Data-centre and telecom technicians need a short fibre link for places where an ordinary cord gets trodden on, shut in doors or gnawed. The product is an armoured single-fibre patch cord with a push-pull SC/UPC plug at each end. Plugs are swapped by hand from the aisle, without tools and without disturbing their neighbours. A tug on the cable must neither unplug the cord nor load the glass. Tips need protection from dust in storage; water is not a concern. This is a middle-priced product, bought by the hundred, so cost matters.

| Need | Target or limit |
|---|---|
| Volume | 200,000 cords a year |
| Length, tip to tip | 2.3 to 3.0 m |
| Mass | 50 g at most |
| Plug with its bend protection | 70 mm long at most |
| Cable pull at a plug | 100 N |
| Crush on the cable | 800 N over 100 mm |
| Bend radius | 30 mm at least |
| Loss at 1310 and 1550 nm | insertion 0.3 dB at most, return 50 dB at least |
| Surroundings | -25 to +60 °C, dry or damp room air |
| Shipping | coiled, in a 230 mm square pouch |

The adapter (IEC 61754-4) fixes these sizes, in mm. The reference plane is where its two side catches hold the plug.

| Interface | Size |
|---|---|
| Ferrule; tip radius | 2.4985 to 2.4995; 10 to 25 |
| Tip ahead of reference plane | 7.15 to 7.85 free; 7.0 mated, at 7.8 to 11.8 N |
| Outer section | 8.79 to 8.99 by 7.19 to 7.39 |
| Key | 1.6 to 1.8 wide, 0.8 to 1.0 high |
| Nose bore | 4.8 to 4.9; the adapter's sleeve holder ends about 0.45 short of the reference plane |
| Across nose, catch lands, grooves | 5.5, 6.7, 5.2 |
| Catch channel; gap between release ramps | 5.5; 4.1 |
| Catch lift to release | 0.8 at least |

---

**Keeping 100 N off the glass**

The pull decides the layout. Bare glass is 0.125 mm across, so 100 N on it alone gives 100 / 0.0123 = 8,100 MPa, and it breaks. Gluing the cable's end behind the ferrule is therefore out. The pull has to run through aramid yarn to a solid body, then through a frame to the adapter's catches, while the fibre floats inside.

For the cable I want a steel spiral under a PVC jacket. A 5 mm cable of the same build would be tougher, but its section is (5/3.3)² = 2.3 times that of a 3.3 mm one. I put 2.6 m of the 3.3 mm cable at about 30 g, so the thicker one comes to about 69 g, or 61 g at the shortest length allowed, and breaks the 50 g limit before any plug is fitted. I buy the 3.3 mm cable: spiral 1.5 outside and 1.0 inside, with a 0.6 mm buffered fibre free to slide in it.

**A tip that floats, in a frame that doesn't**

I measure back from the ferrule's tip, with the reference plane at 7.4, inside the 7.15 to 7.85 band. The ferrule is a bought zirconia one, 2.499 by 10.5, with a 20 mm tip radius. It is pressed into a brass hub whose hexagon slides in the frame and keeps it from turning more than about 8°. The hub rests on a 0.6 mm wall in the frame; the ferrule has 0.2 mm of room all round in that wall's hole, so the adapter's sleeve can align it.

The spring is 0.5 mm stainless wire, 3.6 outside, with seven working coils. Its rate is 70,000 × 0.5⁴ / (8 × 3.1³ × 7) = 2.6 N/mm. It is 11.2 free and 8.0 fitted, so it gives 8.4 N at rest and 9.4 N when mating pushes the tip back 0.4 mm, near the middle of the band. After 2.0 mm the hub's stem lands on the spring's seat. The spring is then 6.0 long; with its closed ends it goes solid at about 4.5.

Epoxy must reach the ferrule without touching that spring. A bought PTFE tube, 1.4 by 1.0, is pressed into the stem and leads needle and fibre past the coils. The rear body's 0.8 throat aims them into it.

**Closing the frame behind the spring**

The rear body has to go in last and then carry everything. Two ears, 5.5 across, catch 0.73 mm per side in windows in the frame. If the frame were a closed tube, its 1.5 mm walls would have to bow by 0.73 over a height of 5.7: 6 × 1.5 × 0.73 / 5.7² = 20% strain. So I split the rear of the frame into two jaws, about 2.0 deep at the root. The ears push them open 10.8 mm from the bottom of the gap, so they bend at 1.5 × 2.0 × 0.73 / 10.8² = 1.9%, with more at the window edges. The sliding grip then closes round them with 0.1 mm of play a side, so they can't open far enough to let go.

With 100 N on the cable and 9.4 N from the spring, the ears' flat rear faces (1.8 by 0.73 each) press on the frame at 109 / 2.6 = 42 MPa. The four strips beside the windows have about 9.2 mm² between them, so 12 MPa on average, with peaks at the corners. The catch lands, 3.9 by 0.9 at the root, shear at 109 / 7.0 = 16 MPa.

The rear body is zinc. Its post must stand a crimp for years, and a plastic post would creep away from it. A flange behind the frame bears directly in the grip all round, and a fork over and under the spring bears in it above and below. Left and right the fork leans on the jaws, and the grip backs them.

**A grip that works the catches**

The grip slides 2.4 mm on the frame. Pushing it in loads two lugs on the frame. Pulling it back brings 30° ramps under the catches; their crests stand 1.08 above the channel floor. At the end of the stroke two bridges across the grip's nose meet the frame's lands, a step in its bore meets a shoulder, and the plug comes out. A pull on the cable moves no ramp, so the plug stays latched.

I could slit the grip so that it springs over the lugs easily, but a slit grip would no longer hold the jaws shut. I keep it a closed box and accept a hard snap, 0.29 mm a side, made once.

Frame and grip are flame-retardant PA6, unfilled, because the standard face leaves walls of 0.3 to 0.5 mm in places, down to 0.15 at the grip's bevelled front edge, and the snaps need stretch. PBT would hold its size better in damp air. PA6 grows by some 0.5 to 0.8%, so I place the sizes to suit: the grip is 8.86 by 7.30 as moulded and up to 8.93 by 7.36 damp; the nose bore is 4.83, then 4.87.

**The cable's end**

Two rings, one for yarn and one for jacket, would do the job. One stepped aluminium sleeve does both and saves 400,000 pieces a year. Its wide part closes on the yarn over the grooved post and into a waist ahead of it; its neck squeezes jacket and yarn onto the steel spiral. The spiral itself stops on a cone 3 mm inside the post.

A TPE boot is stretched over the sleeve and runs 30 mm beyond the grip. Eleven pairs of slots, crosswise in turn and closer toward the tip, make it softer where the cable leaves. A polyethylene cap grips each ferrule.

**Making 400,000 plugs a year**

At this volume every made piece gets its own tooling.
- Frame, grip and boot are moulded in two halves that form the windows, lugs, ramps and slots, with core pins along the axis. Outsides fall away from the parting, and the grip's bore and the gap between the jaws taper. The nose bore stays straight, to keep its size. The cap needs only a cavity and a pin.
- The rear body is die-cast with 2° of draft and a core from each end, then tumbled and nickel-plated.
- Hub and sleeve are cold-formed from wire and pierced, so neither has an undercut. The hub's ferrule seat is reamed.
- The spring is coiled, with closed ends.

Assembly starts with boot and sleeve threaded onto the jacket, since neither can follow later. The cable is stripped. Ferrule and tube are pressed into the hub; hub, spring and rear body go into the frame from behind, and the ears snap. Epoxy goes in through the tube, then the fibre, until the spiral stops. The yarn is fanned over the post and the sleeve crimped. After curing and polishing, the boot is seated, the grip is pushed on from the front, the losses are measured and the cap goes on.

**Against the brief**

- Volume: the processes suit it, but cavities, cycle times and assembly hours are still to be worked out. Cost: not costed.
- Length: met, 2.6 m.
- Mass: about 38 g estimated, 8 g of it plugs; to be weighed.
- Plug length: met, 59.5 mm, or 63 with the cap on.
- 100 N pull: not met yet; to be tested after the changes named here, on damp plugs too. The 42 MPa on the jaws suits dry PA6 but comes close to what damp PA6 bears, and the crimp's hold is unproven. At 60 °C damp PA6 yields well below 42, so before release the ears need larger faces or the frame a stronger plastic. The glass, glued at both ends, also stretches with the cable: I need the cable's stretch at 100 N from its maker, and that much spare fibre inside, which isn't in the model yet.
- Crush: to be tested on the bought cable, as is gnawing.
- Bend radius: met as coiled, where the innermost turn is about 75 mm in radius; under a side pull at the boot, to be tested.
- Losses and temperature: to be tested.
- Pouch: met, just over 200 mm across with one plug outside the coil.
- Ferrule, tip radius and free tip position: met, 2.499, 20 and 7.4. Mated force: 9.4 N calculated, to be measured.
- Outer section: inside the limits dry and damp by calculation ahead of the finger hollows, but the drafted edges are 7.22 high, only 0.03 above the limit, and the damp height of 7.36 is only 0.03 below the other. The nose bore has as little to spare. Whether moulding can hold that isn't shown: gauge both in both states, and correct the mould to suit.
- Key: met, 1.7 by 0.9. Nose bore: drawn inside the limits, 4.83 as far as its R0.4 corner, with its floor on the reference plane. The sleeve holder's end stays 0.05 ahead of that corner; an R0.85 corner would narrow the bore there to 4.63, under the 4.8 asked, and the plug might not seat fully. The gate's recess in the frame's underside lies 8.5 behind the tip, which leaves 0.65 mm of wall to the bore and 0.32 to the hub's pocket; at 7.6 only 0.12 would part it from the bore. The small corner leaves 0.31 mm of plastic between the bore and the foot of the catch lands, where R0.85 would leave 0.49, so the 100 N test and the fit test must be made with it.
- Nose, lands, grooves, channel and ramp gap: drawn at the given sizes; damp growth of up to 0.05 is to be tested in adapters.
- Catch lift: 1.08 available; to be tested in adapters.
- Swapping: a 2.4 mm pull on the grip is meant to free the plug without tools; that and the finger room between neighbours are to be tried in a full panel.
- Dust: met, the cap is closed ahead of the tip and covers 6.5 mm of the ferrule.

The tightest place is the grip's snap over the lugs. I estimate 3% strain in the wall and over 5% at the notch corners, so first shots must be checked there for whitening. The sleeve holder's 0.45 mm of room is also small and needs checking against the standard's drawing. The boot is held by its stretch alone, and nothing seals out water.

design.py (build123d, millimetres) builds the pieces and their assembly, and ends with product, the parts list, where each made piece names the folder of its shop programs. Its other words: bodies: what moves as one, the first standing still; joins: how the copies of a body hold; joints: a tree, each at 0 in the pose drawn; stops: copies that meet at the end of a range; springs: their two ends; cables: drawn only; order: each copy with the way it comes from, and how far; show: about six seconds of the product at work; stands: false if it is held, hung or bolted down; set: formed after fitting; yearly: how many are made in a year; spec: the ratings, loads, sizes and flows of such a product; tools: tool points with their payload.

FILE: design.py
"""Armoured simplex SC/UPC patch cord: a coiled cable with a push-pull plug at each end.

A plug's axis is z, from the ferrule's tip to the rear; its key is on +y and its latches are on +x and -x.
Sizes that end in _AT are measured back from the ferrule's tip.
"""
from math import cos, radians, sin, sqrt, tan

from build123d import *


DRAFT, CAST_DRAFT = 0.6, 2  # plastics, zinc
SLOPE, CAST_SLOPE = tan(radians(DRAFT)), tan(radians(CAST_DRAFT))
PLAY, CLOSE_PLAY, EDGE = 0.2, 0.1, 0.2

# Ferrule: SC face, IEC 61754-4
FERRULE_D, FERRULE_L, FERRULE_CHAMFER, CHAMFER_ANGLE, TIP_R = 2.499, 10.5, 0.35, 30, 20
FERRULE_BORE, FUNNEL, HEEL_CHAMFER = 0.126, 1.1, 0.3
REFERENCE_AT, FERRULE_TRAVEL = 7.4, 2.0  # mated, the tip stands 7.0 ahead of the reference plane

# Hub
HUB_AT, HUB_AF, HUB_D, HEAD_L, HUB_TURN, HUB_LEAD = 8.0, 3.6, 4.0, 3.2, 30, 0.3  # its flats face the latches
SEAT_D, SEAT_L, SEAT_FORMED_D = 2.485, FERRULE_L - HUB_AT, 2.35  # press fit on the ferrule, reamed to near its flat floor
STEM_D, STEM_BORE, SOCKET_D, SOCKET_L = 2.4, 1.0, 1.35, 3.0  # the socket grips the guide tube

# Spring: 7.8 to 11.8 N when mated, IEC 61754-4
SPRING_D, WIRE_D, COILS, SPRING_FREE, SPRING_L = 3.6, 0.5, 7, 11.2, 8.0
SPRING_AT = HUB_AT + HEAD_L
SPRING_SEAT_AT = SPRING_AT + SPRING_L
STEM_L = SPRING_L - FERRULE_TRAVEL
HUB_L = HEAD_L + STEM_L

# Frame: nose bore and reference plane to IEC 61754-4
FRAME_AT, FRAME_L, FRAME_H, FRAME_W, FRAME_CHAMFER = 2.0, 21.7, 5.5, 6.8, 0.3
NOSE_W, RIDGE_W, RIDGE_L, RIDGE_H, GROOVE_W, GROOVE_L = 5.5, 6.7, 0.9, 3.9, 5.2, 1.8
LUG_W, LUG_H, LUG_L, LUG_LAND = 7.65, 2.6, 2.6, 0.8
KEY_CHAMFER = 1.0  # on the key's side of the nose, so that the grip goes on one way only
NOSE_BORE, NOSE_R, FERRULE_HOLE, POCKET_R = 4.83, 0.4, 2.9, 0.6  # the bore is straight, with room to swell
NOSE_DEPTH = REFERENCE_AT - FRAME_AT  # its floor lies on the reference plane, clear of the adapter's sleeve holder
GATE_AT, GATE_SINK, GATE_RECESS_R = 8.5, 0.4, 1.0  # a recess in the underside keeps the gate's vestige off the grip
JAWS_AT, JAW_GAP, JAW_FLAT, JAW_FLANK = 12.5, 3.85, 2.8, 20  # the jaws' hollow faces guide the hub, the rear body and its ears in
OVERTRAVEL = 0.3  # the ears go in this much further to snap, and the spring draws them back
FRAME_END = FRAME_AT + FRAME_L

# Rear body
BODY_AT, FORK_GAP, FORK_LEAD = 15.2, 3.9, 0.8  # its fork lies over and under the spring, and bears in the grip
EAR_AT, EAR_SPAN, EAR_H, EAR_LEAD, EAR_LAND, EAR_R = 21.4, 5.5, 2.8, 1.6, 0.5, 0.5  # EAR_AT: the faces that take the pull
FLANGE_AT, FLANGE_L = FRAME_END + OVERTRAVEL, 0.8
POST_AT, POST_D, POST_L, WAIST_D, WAIST_L = FLANGE_AT + FLANGE_L, 3.8, 5.2, 3.4, 1.4  # the sleeve's mouth closes into the waist
POST_GROOVES, POST_PITCH = 3, 0.9  # bite the yarn
POST_END = POST_AT + POST_L
TUBE_GUIDE_D, THROAT_AT, THROAT_D, THROAT_L = 1.55, 26.2, 0.8, 0.5  # the throat aims needle and fibre into the guide tube
ARMOUR_SEAT_D = 1.6  # ends in a cone that stops the armour

# Guide tube: leads needle and fibre past the spring, and keeps the epoxy off it
TUBE_D, TUBE_BORE, TUBE_L = 1.4, 1.0, 9.7
TUBE_AT = HUB_AT + HUB_L - SOCKET_L

# Grip: section and key to IEC 61754-4
GRIP_AT, GRIP_L, GRIP_W, GRIP_H, GRIP_CHAMFER, GRIP_TRAVEL = 2.1, 27.0, 8.86, 7.3, 0.7, 2.4  # as moulded; it swells in room air
KEY_W, KEY_H, KEY_FROM, KEY_TO = 1.7, 0.9, 5.1, 10.3
CHANNEL_H, CHANNEL_FLOOR, WINDOW_H, WINDOW_TO, NOTCH_TO, WINDOW_R = 5.5, 3.35, 4.1, 8.1, 10.7, 0.4
WIDE_FROM = 7.6  # where its bore widens for the frame's jaws
CAM_ANGLE, BRIDGE_BEVEL, NOSE_LEAD = 30, 0.35, 1.2  # the cams rise flush with the sides
LUG_LEAD = 2.4  # in the mouth
BRIDGE_L = REFERENCE_AT - RIDGE_L - GRIP_TRAVEL - GRIP_AT
HOLLOW_FROM, HOLLOW_TO, HOLLOW_DEPTH, HOLLOW_RAMP = 14.5, 23.5, 0.3, 1.4
RIBS, RIB_PITCH, RIB_W, RIB_H = 5, 1.2, 0.7, 0.15

# Crimp sleeve: its neck slides over the jacket until it is crimped
SLEEVE_D, SLEEVE_BORE, SLEEVE_L, SLEEVE_CONE = 4.9, 4.2, 6.6, 0.8
NECK_D, NECK_BORE, NECK_L = 4.2, 3.5, 3.5
NECK_CRIMP_D, NECK_BELL = 3.0, 0.6  # squeezes jacket and yarn onto the armour; its end stays bell-mouthed
SLEEVE_AT = POST_AT
NECK_AT = SLEEVE_AT + SLEEVE_L

# Boot
PLUG_L, BOOT_AT, BOOT_FRONT_D, BOOT_D, BOOT_TIP_D, BOOT_TAPER_L = 59.5, POST_AT, 5.7, 6.0, 4.3, 24.0
BOOT_SEAT_D, BOOT_LEAD = 4.35, 0.3  # as moulded; it stretches over the sleeve
BOOT_BORE, BOOT_TAIL_BORE = 3.6, 3.4  # tight on the sleeve's neck, free on the jacket
SLOTS, SLOT_W, LAST_SLOT, SLOT_STEP, SLOT_GROWTH, WEB_SHARE = 11, 0.8, 2.4, 1.85, 0.07, 0.55
BOOT_L = PLUG_L - BOOT_AT

# Dust cap
CAP_L, CAP_D, CAP_ROUND, CAP_PULL = 10.0, 4.3, 1.0, 14
CAP_BORE, CAP_END, CAP_GAP = 2.6, 1.0, 0.9
CAP_RIBS, CAP_RIB_D, CAP_GRIP_D = 3, 0.6, 2.3  # ribs grip the ferrule and let the air out between them
CAP_AT = FRAME_AT + NOSE_DEPTH - CAP_L - CAP_GAP

# Cable
CABLE_D = 3.3
YARN_D, ARMOUR_D, ARMOUR_BORE, BUFFER_D, GLASS_D = 2.2, 1.5, 1.0, 0.6, 0.125
ARMOUR_AT = THROAT_AT + THROAT_L + (ARMOUR_D - THROAT_D) / 2  # against the cone in the post
YARN_AT, YARN_T = POST_AT + WAIST_L + EDGE, 0.1  # where it is cut, and its thickness under the crimps

COIL_R, COIL_PITCH, COIL_FROM, COIL_SWEEP, COIL_STEP = 92.8, 3.8, 15, 1635, 15
POSES = [((17.5, 105.7, GRIP_H / 2), 141, 0, 0), ((-34.3, 92.8, 10.4), 60.5, 4.5, -38)]  # ferrule's tip, heading, rise, roll
BOOT_TURNS = [145, 100]
LYING = Location(Plane((0, 0, 0), x_dir=(0, -1, 0), z_dir=(-1, 0, 0)))
PLUGS = [Plane(Pos(tip) * Rot(Z=heading) * Rot(Y=-rise) * Rot(X=roll) * LYING) for tip, heading, rise, roll in POSES]


def crimped(outside, bore, new_bore):
    """The outside diameter of a tube after it is crimped down to a smaller bore."""
    return sqrt(outside**2 - bore**2 + new_bore**2)


def round_profile(*corners):
    """A sketch of (diameter, z) corners, to be revolved about z."""
    with BuildSketch(Plane.XZ) as profile:
        Polygon(*[(d / 2, z) for d, z in corners], align=None)
    return profile.sketch


def both_sides(*corners):
    """A sketch of (x, z) corners and its mirror image, to be extruded along y."""
    with BuildSketch(Plane.XZ) as profile:
        with BuildLine():
            Polyline(*corners, close=True)
        make_face()
        mirror(about=Plane.YZ)
    return profile.sketch


def rounded_pair(height, radius, *corners):
    """Two mirrored blocks of that (x, z) outline, their rear corners rounded as seen from the side."""
    with BuildPart() as pair:
        extrude(both_sides(*corners), height / 2, both=True)
        with BuildSketch(Plane.YZ):
            with Locations((0, max(z for _, z in corners))):
                RectangleRounded(height, GRIP_L, radius, align=(Align.CENTER, Align.MAX))
        extrude(amount=GRIP_W, both=True, mode=Mode.INTERSECT)
    return pair.part


def drafted_section(width, height, corner, top_corner=None, slope=SLOPE):
    """A chamfered rectangle whose top and bottom fall away from the parting at x = 0."""
    x, y = width / 2, height / 2 - slope * width / 2
    with BuildSketch() as section:
        Polygon((x, -y), (x, y), (0, height / 2), (-x, y), (-x, -y), (0, -height / 2), align=None)
        chamfer(section.vertices().filter_by(lambda v: abs(v.X) > x - EDGE and v.Y < 0), corner)
        chamfer(section.vertices().filter_by(lambda v: abs(v.X) > x - EDGE and v.Y > 0), top_corner or corner)
    return section.sketch


def guide_size(at):
    """The width and height that slide in the grip's tapered bore at that place."""
    return FRAME_W + 2 * SLOPE * (at - GRIP_AT - WIDE_FROM), FRAME_H + 2 * SLOPE * (at - GRIP_AT)


def jaw_section(at, play, height):
    """The room between the frame's jaws: two flats, and flanks that lean in above and below them."""
    x = (JAW_GAP - play) / 2 + SLOPE * (at - JAWS_AT)
    edge = x - (height - JAW_FLAT) / 2 * tan(radians(JAW_FLANK))
    side = [(edge, -height / 2), (x, -JAW_FLAT / 2), (x, JAW_FLAT / 2), (edge, height / 2)]
    with BuildSketch() as section:
        Polygon(*side, *[(-u, -v) for u, v in side], align=None)
    return section.sketch


def make_ferrule():
    r, face = FERRULE_D / 2, FERRULE_D / 2 - FERRULE_CHAMFER
    with BuildPart() as ferrule:
        with BuildSketch(Plane.XZ):
            with BuildLine():
                dome = RadiusArc((FERRULE_BORE / 2, 0), (face, face**2 / (2 * TIP_R)), -TIP_R)
                Polyline(dome @ 1, (r, FERRULE_CHAMFER / tan(radians(CHAMFER_ANGLE))), (r, FERRULE_L - HEEL_CHAMFER),
                         (r - HEEL_CHAMFER, FERRULE_L), (FUNNEL / 2, FERRULE_L), (FERRULE_BORE / 2, FERRULE_L - FUNNEL), dome @ 0)
            make_face()
        revolve(axis=Axis.Z)
    return ferrule.part


def make_hub():
    reamed, socket = SEAT_L - EDGE, HUB_L - SOCKET_L
    with BuildPart() as hub:
        revolve(round_profile((SEAT_D + EDGE, 0), (HUB_D - 2 * HUB_LEAD, 0), (HUB_D, HUB_LEAD), (HUB_D, HEAD_L),
                              (STEM_D, HEAD_L), (STEM_D, HUB_L), (SOCKET_D + EDGE, HUB_L), (SOCKET_D, HUB_L - EDGE), (SOCKET_D, socket),
                              (STEM_BORE, socket), (STEM_BORE, SEAT_L), (SEAT_FORMED_D, SEAT_L), (SEAT_FORMED_D, reamed),
                              (SEAT_D, reamed), (SEAT_D, EDGE / 2)), Axis.Z)
        with BuildSketch():
            RegularPolygon(HUB_AF / 2, 6, major_radius=False)
        extrude(amount=HUB_L, mode=Mode.INTERSECT)
    return hub.part


def make_guide_tube():
    with BuildPart() as tube:
        with BuildSketch():
            Circle(TUBE_D / 2)
            Circle(TUBE_BORE / 2, mode=Mode.SUBTRACT)
        extrude(amount=TUBE_L)
    return tube.part


def make_spring():
    with BuildPart() as spring:  # a coil, drawn as a tube of its fitted length
        with BuildSketch():
            Circle(SPRING_D / 2)
            Circle(SPRING_D / 2 - WIRE_D, mode=Mode.SUBTRACT)
        extrude(amount=SPRING_L)
    return spring.part


def body_front_bore():
    """The gap of the fork, with the spring's seat at its root, and the guide tube's room."""
    seat, throat = SPRING_SEAT_AT - BODY_AT, THROAT_AT - BODY_AT
    with BuildPart() as bore:
        with BuildSketch(Plane.XY.offset(seat)):
            Rectangle(FRAME_H, FORK_GAP)
        extrude(amount=-seat, taper=-CAST_DRAFT)
        with BuildSketch(Plane.XY.offset(throat)):
            Circle(TUBE_GUIDE_D / 2)
        extrude(amount=seat - throat, taper=-CAST_DRAFT)
    return bore.part


def body_rear_bore():
    """The armour's seat, its cone and the throat."""
    throat, end = THROAT_AT - BODY_AT, POST_END - BODY_AT
    cone = throat + THROAT_L + (ARMOUR_SEAT_D - THROAT_D) / 2
    mouth = ARMOUR_SEAT_D + 2 * CAST_SLOPE * (end - cone)
    with BuildPart() as bore:
        revolve(round_profile((0, throat), (THROAT_D, throat), (THROAT_D, throat + THROAT_L), (ARMOUR_SEAT_D, cone),
                              (mouth, end - 2 * EDGE), (mouth + 3 * EDGE, end), (0, end)), Axis.Z)
    return bore.part


def make_rear_body():
    ear, flange, post, end = (at - BODY_AT for at in (EAR_AT, FLANGE_AT, POST_AT, POST_END))
    flat, crest, ramp = (JAW_GAP - CLOSE_PLAY) / 2, EAR_SPAN / 2, ear - EAR_LAND - EAR_LEAD
    with BuildPart() as body:
        for at in (BODY_AT, FLANGE_AT):  # the shank fills the room between the jaws
            with BuildSketch(Plane.XY.offset(at - BODY_AT)):
                add(jaw_section(at, CLOSE_PLAY, GRIP_H))
                add(drafted_section(*guide_size(at), FRAME_CHAMFER, slope=CAST_SLOPE), mode=Mode.INTERSECT)
        loft(ruled=True)
        # lead-in at the fork's tips, and the ears
        extrude(both_sides((flat - FORK_LEAD, 0), (crest, 0), (crest, 2 * (crest - flat + FORK_LEAD))), GRIP_H, both=True, mode=Mode.SUBTRACT)
        add(rounded_pair(EAR_H, EAR_R, (flat - PLAY, ramp), (flat, ramp), (crest, ear - EAR_LAND), (crest, ear), (flat - PLAY, ear)))
        with BuildSketch(Plane.XY.offset(flange)):  # the flange passes a side pull to the grip
            add(drafted_section(*guide_size(FLANGE_AT), FRAME_CHAMFER, slope=CAST_SLOPE))
        extrude(amount=FLANGE_L, dir=(0, 0, 1))
        waist = post + WAIST_L  # crimp post
        revolve(round_profile((0, post), (WAIST_D, post), (WAIST_D, waist), (POST_D, waist + EDGE), (POST_D, end - EDGE),
                              (POST_D - 2 * EDGE, end), (0, end)), Axis.Z)
        for n in range(1, POST_GROOVES + 1):
            z = waist + EDGE / 2 + n * POST_PITCH
            revolve(round_profile((POST_D, z - EDGE), (WAIST_D, z), (POST_D, z + EDGE)), Axis.Z, mode=Mode.SUBTRACT)
        add([body_front_bore(), body_rear_bore()], mode=Mode.SUBTRACT)
    return body.part


def frame_nose_bore():
    """The room for the adapter's sleeve holder, and the ferrule's hole."""
    with BuildPart() as bore:
        with BuildSketch():
            Circle(NOSE_BORE / 2)
        extrude(amount=NOSE_DEPTH)
        fillet(bore.edges().sort_by(Axis.Z)[-1], NOSE_R)
        with BuildSketch():
            Circle(FERRULE_HOLE / 2)
        extrude(amount=HUB_AT - FRAME_AT)
    return bore.part


def frame_rear_bore():
    """The hub's hexagon pocket, and the round-ended gap between the jaws."""
    root = JAWS_AT - FRAME_AT
    with BuildPart() as bore:
        for at in (JAWS_AT, FRAME_END):
            with BuildSketch(Plane.XY.offset(at - FRAME_AT)):
                add(jaw_section(at, 0, GRIP_H))
        loft(ruled=True)
        with BuildSketch(Plane.XY.offset(root)):
            add(jaw_section(JAWS_AT, 0, GRIP_H))
            split(bisect_by=Plane.YZ)
        revolve(axis=Axis((0, 0, root), (0, 1, 0)), revolution_arc=180)
        with BuildSketch(Plane.XY.offset(HUB_AT - FRAME_AT)) as pocket:
            RegularPolygon((HUB_AF + PLAY) / 2, 6, major_radius=False, rotation=HUB_TURN)
            fillet(pocket.vertices(), POCKET_R)
        extrude(amount=JAWS_AT - HUB_AT)
    return bore.part


def make_frame():
    nose, wide, groove, lug = NOSE_W / 2, RIDGE_W / 2, GROOVE_W / 2, LUG_W / 2
    ridge, lug_end = REFERENCE_AT - FRAME_AT, GRIP_AT + NOTCH_TO - FRAME_AT
    shoulder = GRIP_AT + WIDE_FROM + GRIP_TRAVEL - FRAME_AT  # with the ridges, it ends the grip's stroke
    with BuildPart() as frame:
        for z in (0, shoulder):  # nose
            with BuildSketch(Plane.XY.offset(z)):
                add(drafted_section(NOSE_W, guide_size(FRAME_AT + z)[1], FRAME_CHAMFER, KEY_CHAMFER))
        loft(ruled=True)
        for z in (shoulder, FRAME_L):  # the jaws widen with the grip's bore, which keeps them shut
            with BuildSketch(Plane.XY.offset(z)):
                add(drafted_section(guide_size(FRAME_AT + z)[0], guide_size(FRAME_AT + shoulder)[1], FRAME_CHAMFER))
        loft(ruled=True)
        # ridges and grooves for the adapter's catches
        extrude(both_sides((nose - EDGE, ridge - RIDGE_L), (wide, ridge - RIDGE_L), (wide, ridge), (nose - EDGE, ridge)), RIDGE_H / 2, both=True)
        extrude(both_sides((groove, ridge), (nose, ridge), (nose, lug_end - LUG_L), (groove, ridge + GROOVE_L)),
                FRAME_H, both=True, mode=Mode.SUBTRACT)
        # lugs that the grip snaps over, and pushes on to plug in; the jaws under them give a little
        add(rounded_pair(LUG_H, WINDOW_R - PLAY / 2, (nose, lug_end - LUG_L), (lug, lug_end - LUG_LAND), (lug, lug_end), (nose, lug_end)))
        with BuildSketch(Plane.YZ):  # windows for the rear body's ears
            with Locations((0, EAR_AT - FRAME_AT)):
                RectangleRounded(EAR_H + PLAY, EAR_LAND + EAR_LEAD + OVERTRAVEL, EAR_R + PLAY / 2, align=(Align.CENTER, Align.MAX))
        extrude(amount=FRAME_W, both=True, mode=Mode.SUBTRACT)
        with BuildSketch(Plane.YZ):  # recess for the gate
            with Locations((GATE_SINK - GATE_RECESS_R - guide_size(GATE_AT)[1] / 2, GATE_AT - FRAME_AT)):
                Circle(GATE_RECESS_R)
        extrude(amount=FRAME_W, both=True, taper=-DRAFT, mode=Mode.SUBTRACT)
        add([frame_nose_bore(), frame_rear_bore()], mode=Mode.SUBTRACT)
    return frame.part


def grip_bore():
    """The frame's guide: narrow and keyed under the cams, wide behind them, with a lead-in at the mouth."""
    with BuildPart() as bore:
        for width, start, top_corner in ((NOSE_W, 0, KEY_CHAMFER), (FRAME_W, WIDE_FROM, FRAME_CHAMFER)):
            with BuildSketch(Plane.XY.offset(start)) as section:
                Rectangle(width + PLAY, guide_size(GRIP_AT + start)[1] + PLAY)
                chamfer(section.vertices().group_by(Axis.Y)[0], FRAME_CHAMFER)
                chamfer(section.vertices().group_by(Axis.Y)[-1], top_corner)
            extrude(amount=GRIP_L - start, taper=-DRAFT)
        side = (guide_size(GRIP_AT + GRIP_L)[0] + PLAY) / 2 - EDGE
        extrude(both_sides((side, GRIP_L - LUG_LEAD), (LUG_W / 2 + PLAY / 2, GRIP_L), (side, GRIP_L)), LUG_H / 2 + PLAY, both=True)
    return bore.part


def make_grip():
    side, floor, low = GRIP_W / 2, CHANNEL_FLOOR, GRIP_W / 2 - HOLLOW_DEPTH
    ramp, bevel = (rise / tan(radians(CAM_ANGLE)) for rise in (side - floor, BRIDGE_BEVEL))
    cam_end = REFERENCE_AT - GRIP_AT
    with BuildPart() as grip:
        extrude(drafted_section(GRIP_W, GRIP_H, GRIP_CHAMFER), GRIP_L, dir=(0, 0, 1))
        # lead-in at the nose, longer on the sides
        chamfer(grip.faces().sort_by(Axis.Z)[0].edges(), 2 * EDGE)
        extrude(both_sides((side - GRIP_CHAMFER, 0), (side, 0), (side, NOSE_LEAD)), GRIP_H, both=True, mode=Mode.SUBTRACT)
        with BuildSketch(Plane.XZ.offset(-GRIP_H / 2 - KEY_H)):  # key
            with Locations((0, KEY_FROM + KEY_W / 2)):
                Circle(KEY_W / 2)
                Rectangle(KEY_W, KEY_TO - KEY_FROM - KEY_W / 2, align=(Align.CENTER, Align.MIN))
        extrude(amount=KEY_H + EDGE)
        # channels for the adapter's catches; the bridge's bevel and the cams lift the catches going in, and the cams again on release
        extrude(both_sides((floor - BRIDGE_BEVEL, 0), (side, bevel + ramp), (side, 0)), CHANNEL_H / 2, both=True, mode=Mode.SUBTRACT)
        add(rounded_pair(CHANNEL_H, WINDOW_R, (side, cam_end - ramp), (floor, cam_end), (floor, WINDOW_TO), (side, WINDOW_TO)), mode=Mode.SUBTRACT)
        extrude(both_sides((floor, 0), (floor, cam_end), (side, cam_end), (side, 0)), WINDOW_H / 2, both=True, mode=Mode.SUBTRACT)
        # windows for the frame's ridges and lugs; the bridge ahead of them draws the frame out
        for height, end in ((WINDOW_H, WINDOW_TO), (LUG_H + PLAY, NOTCH_TO)):
            add(rounded_pair(height, WINDOW_R, (EDGE, BRIDGE_L), (side, BRIDGE_L), (side, end), (EDGE, end)), mode=Mode.SUBTRACT)
        # finger hollows and their ribs
        extrude(both_sides((side, HOLLOW_FROM), (low, HOLLOW_FROM + HOLLOW_RAMP), (low, HOLLOW_TO - HOLLOW_RAMP), (side, HOLLOW_TO)),
                GRIP_H, both=True, mode=Mode.SUBTRACT)
        for n in range(RIBS):
            z = (HOLLOW_FROM + HOLLOW_TO) / 2 + (n - (RIBS - 1) / 2) * RIB_PITCH
            extrude(both_sides((low, z - RIB_W / 2), (low + RIB_H, z), (low, z + RIB_W / 2)), CHANNEL_H / 2, both=True)
        add(grip_bore(), mode=Mode.SUBTRACT)
    return grip.part

def make_crimp_sleeve(mouth=WAIST_D, bore=POST_D + 2 * YARN_T, neck=NECK_CRIMP_D):
    """As crimped into the post's waist, onto the yarn and onto the jacket; with its own bores, as cold-formed."""
    lip, outside = (crimped(SLEEVE_D, SLEEVE_BORE, d) for d in (mouth, bore))
    pinch, yarn = crimped(NECK_D, NECK_BORE, neck), YARN_AT - SLEEVE_AT
    step, cone, end = WAIST_L - EDGE, SLEEVE_L - SLEEVE_CONE, SLEEVE_L + NECK_L
    with BuildPart() as sleeve:
        revolve(round_profile((mouth, 0), (lip, 0), (lip, step), (outside, yarn), (outside, cone), (pinch, SLEEVE_L),
                              (pinch, end - NECK_BELL), (NECK_D, end), (NECK_BORE, end), (neck, end - NECK_BELL),
                              (neck, SLEEVE_L), (bore, cone), (bore, yarn), (mouth, step)), Axis.Z)
    return sleeve.part


def boot_bore():
    """It narrows all the way from the mouth to the tip."""
    neck_end = SLEEVE_L + NECK_L
    with BuildPart() as bore:
        revolve(round_profile((0, 0), (BOOT_SEAT_D + 2 * BOOT_LEAD, 0), (BOOT_SEAT_D, 2 * BOOT_LEAD), (BOOT_SEAT_D, SLEEVE_L - SLEEVE_CONE),
                              (BOOT_BORE, SLEEVE_L + SLEEVE_CONE), (BOOT_BORE, neck_end), (BOOT_TAIL_BORE, BOOT_L), (0, BOOT_L)), Axis.Z)
    return bore.part


def make_boot():
    in_grip = GRIP_AT + GRIP_L - BOOT_AT  # slimmer here, so that it clears the grip once it is stretched
    with BuildPart() as boot:
        revolve(round_profile((0, 0), (BOOT_FRONT_D, 0), (BOOT_FRONT_D, in_grip), (BOOT_D, in_grip + 2 * GRIP_TRAVEL),
                              (BOOT_D, BOOT_L - BOOT_TAPER_L), (BOOT_TIP_D, BOOT_L), (0, BOOT_L)), Axis.Z)
        add(boot_bore(), mode=Mode.SUBTRACT)
        for n in range(SLOTS):  # pairs of slots, crosswise in turn and closer toward the tip
            back = LAST_SLOT + n * SLOT_STEP + n * (n - 1) / 2 * SLOT_GROWTH
            web = WEB_SHARE * (BOOT_TIP_D + (BOOT_D - BOOT_TIP_D) * back / BOOT_TAPER_L)
            with BuildSketch(Plane.XY.offset(BOOT_L - back)):
                with PolarLocations(web / 2, 2, start_angle=90 * n):
                    Rectangle(BOOT_D, BOOT_D, align=(Align.MIN, Align.CENTER))
            extrude(amount=SLOT_W / 2, both=True, mode=Mode.SUBTRACT)
    return boot.part


def cap_bore():
    with BuildPart() as bore:
        with BuildSketch(Plane.XY.offset(CAP_END)):
            Circle(CAP_BORE / 2)
            with PolarLocations((CAP_GRIP_D + CAP_RIB_D) / 2, CAP_RIBS):
                Circle(CAP_RIB_D / 2, mode=Mode.SUBTRACT)
        extrude(amount=CAP_L - CAP_END)
        revolve(round_profile((0, CAP_L - CAP_END), (CAP_GRIP_D - EDGE, CAP_L - CAP_END), (CAP_BORE + EDGE, CAP_L), (0, CAP_L)), Axis.Z)
    return bore.part


def make_dust_cap():
    with BuildPart() as cap:
        with BuildSketch(Plane.XY.offset(CAP_L)):
            Circle(CAP_D / 2)
        extrude(amount=-CAP_L, taper=DRAFT)
        fillet(cap.edges().sort_by(Axis.Z)[0], CAP_ROUND)
        add(cap_bore(), mode=Mode.SUBTRACT)
    return cap.part


# The cable's four layers where they lie inside a plug; between the boots the cable runs as "cables" in product.

def make_jacket():
    """Its end is squeezed in the sleeve's neck."""
    neck_end, squeezed = NECK_AT + NECK_L, ARMOUR_D + 2 * YARN_T
    with BuildPart() as jacket:
        revolve(round_profile((squeezed, NECK_AT), (NECK_CRIMP_D, NECK_AT), (NECK_CRIMP_D, neck_end - NECK_BELL), (CABLE_D, neck_end),
                              (CABLE_D, PLUG_L), (YARN_D, PLUG_L), (YARN_D, neck_end), (squeezed, neck_end - NECK_BELL)), Axis.Z)
    return jacket.part


def make_yarn():
    """Its end is fanned out over the post; under the sleeve's neck it is packed tight on the armour."""
    cuff, neck_end, squeezed = POST_D + 2 * YARN_T, NECK_AT + NECK_L, ARMOUR_D + 2 * YARN_T
    with BuildPart() as yarn:
        revolve(round_profile((POST_D, YARN_AT), (cuff, YARN_AT), (cuff, POST_END + EDGE), (squeezed, NECK_AT),
                              (squeezed, neck_end - NECK_BELL), (YARN_D, neck_end), (YARN_D, PLUG_L),
                              (ARMOUR_D, PLUG_L), (ARMOUR_D, NECK_AT - EDGE), (POST_D, POST_END)), Axis.Z)
    return yarn.part


def make_armour():
    with BuildPart() as armour:
        with BuildSketch(Plane.XY.offset(ARMOUR_AT)):  # a spiral of stainless strip under a braid, drawn as a tube
            Circle(ARMOUR_D / 2)
            Circle(ARMOUR_BORE / 2, mode=Mode.SUBTRACT)
        extrude(amount=PLUG_L - ARMOUR_AT)
    return armour.part


def make_fibre():
    """Bare glass in the ferrule and buffered behind it; it slides back in the armour as the ferrule retreats."""
    with BuildPart() as fibre:
        with BuildSketch():
            Circle(GLASS_D / 2)
        extrude(amount=FERRULE_L)
        with BuildSketch(Plane.XY.offset(FERRULE_L)):
            Circle(BUFFER_D / 2)
        extrude(amount=PLUG_L - FERRULE_L)
    return fibre.part


if __name__ == "__main__":
    jacket, yarn, armour, fibre = make_jacket(), make_yarn(), make_armour(), make_fibre()
    ferrule, hub, tube, spring, rear_body = make_ferrule(), make_hub(), make_guide_tube(), make_spring(), make_rear_body()
    frame, grip, sleeve, boot, cap = make_frame(), make_grip(), make_crimp_sleeve(), make_boot(), make_dust_cap()
    places = [plug.location for plug in PLUGS]
    assembly = Compound(children=[
        *[place * jacket for place in places],  # Jacket
        *[place * yarn for place in places],  # Yarn
        *[place * armour for place in places],  # Armour
        *[place * fibre for place in places],  # Fibre
        *[place * ferrule for place in places],  # Ferrule
        *[place * Pos(Z=HUB_AT) * Rot(Z=HUB_TURN) * hub for place in places],  # Hub
        *[place * Pos(Z=TUBE_AT) * tube for place in places],  # Guide tube
        *[place * Pos(Z=SPRING_AT) * spring for place in places],  # Spring
        *[place * Pos(Z=BODY_AT) * rear_body for place in places],  # Rear body
        *[place * Pos(Z=FRAME_AT) * frame for place in places],  # Frame
        *[place * Pos(Z=GRIP_AT) * grip for place in places],  # Grip
        *[place * Pos(Z=SLEEVE_AT) * sleeve for place in places],  # Crimp sleeve
        *[place * Pos(Z=BOOT_AT) * Rot(Z=turn) * boot for place, turn in zip(places, BOOT_TURNS)],  # Boot
        *[place * Pos(Z=CAP_AT) * cap for place in places],  # Dust cap
    ])

CABLE = "armoured simplex cable 3.3, 2.6 m"
CABLE_BLUE, PLUG_BLUE = "#1f49b8 plastic", "#3a9cf5 plastic"
ENDS = list(enumerate(PLUGS, 1))


def on_axis(plug, at):
    return list(plug.offset(at).origin)


def cable_run(start_body, end_body):
    """From the tip of boot 1 round the coil to the tip of boot 2."""
    first, second = PLUGS
    run = [[start_body, on_axis(first, PLUG_L), list(first.z_dir)]]
    for turn in range(0, COIL_SWEEP + 1, COIL_STEP):
        r, a = COIL_R - COIL_PITCH * turn / 360, radians(COIL_FROM - turn)
        run.append(["cord", [r * cos(a), r * sin(a), CABLE_D / 2], [sin(a), -cos(a), 0]])
    return run + [[end_body, on_axis(second, PLUG_L), list(-second.z_dir)]]


def plug_joints(n, plug):
    back, front = list(plug.z_dir), list(-plug.z_dir)
    return [
        {"name": f"ferrule {n}", "type": "slide", "on": "cord", "moves": f"ferrule {n}", "at": on_axis(plug, HUB_AT), "axis": back,
         "range": [0, FERRULE_TRAVEL]},
        {"name": f"release {n}", "type": "slide", "on": "cord", "moves": f"grip {n}", "at": on_axis(plug, GRIP_AT), "axis": back,
         "range": [0, GRIP_TRAVEL], "holds_by": "hand"},
        {"name": f"cap {n}", "type": "slide", "on": f"ferrule {n}", "moves": f"cap {n}", "at": on_axis(plug, 0), "axis": front,
         "range": [0, CAP_PULL], "loose": True, "holds_by": [f"Dust cap-{n}", f"Ferrule-{n}"]},
    ]


def plug_steps(n, plug):
    back, front = list(plug.z_dir), list(-plug.z_dir)
    return [
        {"put": [f"Jacket-{n}", f"Yarn-{n}", f"Armour-{n}"], "from": back, "travel": 20},  # the stripped end of the cable
        {"put": [f"Fibre-{n}"], "from": back, "travel": 62},  # the cable comes with it inside
        {"group": f"ferrule {n}", "steps": [
            {"put": [f"Hub-{n}"]},
            {"put": [f"Ferrule-{n}"], "from": front, "travel": 5},
            {"put": [f"Guide tube-{n}"], "from": back, "travel": 5}]},
        {"group": f"plug {n}", "steps": [
            {"put": [f"Frame-{n}"]},
            {"put": [f"@ferrule {n}"], "from": back, "travel": 25},
            {"put": [f"Spring-{n}"], "from": back, "travel": 15},
            {"put": [f"Rear body-{n}"], "from": back, "travel": 12}]},
        {"put": [f"@plug {n}"], "from": front, "travel": 32},
        # Boot and sleeve are threaded on before the cable is stripped, and wait on its jacket; each slides up from there
        {"put": [f"Crimp sleeve-{n}"], "from": back, "travel": 38},
        {"put": [f"Boot-{n}"], "from": back, "travel": 42},
        {"put": [f"Grip-{n}"], "from": front, "travel": 32},  # once the tip is cured and polished
        {"put": [f"Dust cap-{n}"], "from": front, "travel": 10},
    ]


def both(joint, to):
    return {f"{joint} {n}": to for n, _ in ENDS}


product = {
    "name": "Armoured simplex SC/UPC patch cord",
    "yearly": 200000,
    "pieces": {
        # The next four are the two stripped ends of one cable; their grams leave out the coil's 30 g
        "Jacket": {"bought": CABLE, "material": "PVC", "finish": CABLE_BLUE, "grams": 0.2},
        "Yarn": {"bought": CABLE, "material": "aramid yarn", "finish": "#e6cf55 plastic", "grams": 0.05},
        "Armour": {"bought": CABLE, "material": "stainless steel 304", "finish": "stainless steel", "grams": 0.25},
        "Fibre": {"bought": "the cable's buffered fibre 0.6, single-mode 9/125 G.657.A1", "material": "glass",
                  "finish": "white plastic", "grams": 0.02},
        "Ferrule": {"bought": "SC ferrule 2.499 x 10.5, single-mode", "material": "zirconia", "finish": "white plastic", "grams": 0.3},
        "Hub": {"folder": "hub", "material": "brass C260", "finish": "nickel"},
        "Guide tube": {"bought": "PTFE tube 1.4 x 1.0, cut to length", "material": "PTFE", "finish": "white plastic", "grams": 0.02},
        "Spring": {"folder": "spring", "material": "stainless steel 304", "finish": "stainless steel"},
        "Rear body": {"folder": "rear_body", "material": "zinc", "finish": "nickel"},
        "Frame": {"folder": "frame", "material": "PA6 V0", "finish": "white plastic"},
        "Grip": {"folder": "grip", "material": "PA6 V0", "finish": PLUG_BLUE},
        "Crimp sleeve": {"folder": "crimp_sleeve", "material": "aluminium 3003-H14", "finish": "aluminium", "set": True},
        "Boot": {"folder": "boot", "material": "TPE", "finish": PLUG_BLUE},
        "Dust cap": {"folder": "dust_cap", "material": "LDPE", "finish": "#ece8f2 plastic"},
    },
    "bodies": {
        "cord": [f"Frame-{n}" for n, _ in ENDS],
        **{f"ferrule {n}": [f"Ferrule-{n}", f"Hub-{n}", f"Guide tube-{n}", f"Fibre-{n}"] for n, _ in ENDS},
        **{f"grip {n}": [f"Grip-{n}"] for n, _ in ENDS},
        **{f"cap {n}": [f"Dust cap-{n}"] for n, _ in ENDS},
    },
    "joins": [[f"{a}-{n}", f"{b}-{n}", how] for n, _ in ENDS for a, b, how in (
        ("Ferrule", "Hub", "press"),
        ("Guide tube", "Hub", "press"),
        ("Fibre", "Hub", "glue"),
        ("Fibre", "Ferrule", "glue"),
        ("Rear body", "Frame", "snap"),
        ("Yarn", "Rear body", "crimp"),
        ("Crimp sleeve", "Yarn", "crimp"),
        ("Crimp sleeve", "Rear body", "crimp"),
        ("Jacket", "Crimp sleeve", "crimp"),
        ("Armour", "Yarn", "crimp"),  # by the sleeve's neck, through the jacket
        ("Boot", "Crimp sleeve", "press"),
        ("Grip", "Frame", "snap"),  # it snaps over the lugs once, and then slides on the frame
    )],
    "joints": [joint for end in ENDS for joint in plug_joints(*end)],
    "stops": [{"joint": f"{joint} {n}", "at": at, "between": [f"{a}-{n}", f"{b}-{n}"]} for n, _ in ENDS for joint, at, a, b in (
        ("ferrule", 0, "Hub", "Frame"),
        ("ferrule", FERRULE_TRAVEL, "Hub", "Rear body"),
        ("release", 0, "Grip", "Frame"),
        ("release", GRIP_TRAVEL, "Grip", "Frame"),
    )],
    "springs": [{"copy": f"Spring-{n}", "from": [f"ferrule {n}", on_axis(plug, SPRING_AT)],
                 "to": ["cord", on_axis(plug, SPRING_SEAT_AT)]} for n, plug in ENDS],
    "cables": [
        {"d": CABLE_D, "finish": CABLE_BLUE, "through": cable_run("cord", "cord")},
        {"d": BUFFER_D, "finish": "white plastic", "through": cable_run("ferrule 1", "ferrule 2")},  # the fibre inside it
    ],
    "order": [step for end in ENDS for step in plug_steps(*end)],
    "show": [
        {"move": both("cap", CAP_PULL), "seconds": 1.2},
        {"move": both("ferrule", FERRULE_TRAVEL), "seconds": 1},
        {"move": both("release", GRIP_TRAVEL), "seconds": 1},
        {"move": both("ferrule", 0), "seconds": 0.8},
        {"move": both("release", 0), "seconds": 0.8},
        {"move": both("cap", 0), "seconds": 1.2},
    ],
    "stands": False,  # in use it hangs between two ports
    "spec": {
        "mates": [[f"Grip-{n}", "SC plug IEC 61754-4"] for n, _ in ENDS],
        "swap": {"pull": list(PLUGS[0].z_dir), "grip": "Grip-1", "release": "release 1", "tools": False},
        "loads": [
            {"on": "Rear body-1", "newtons": 100, "way": list(PLUGS[0].z_dir), "at": on_axis(PLUGS[0], POST_END)},  # cable pull
            {"on": "Rear body-2", "newtons": 100, "way": list(PLUGS[1].z_dir), "at": on_axis(PLUGS[1], POST_END)},
            {"joint": "release 1", "newtons": 50},  # finger and thumb, against either stop
        ],
    },
}
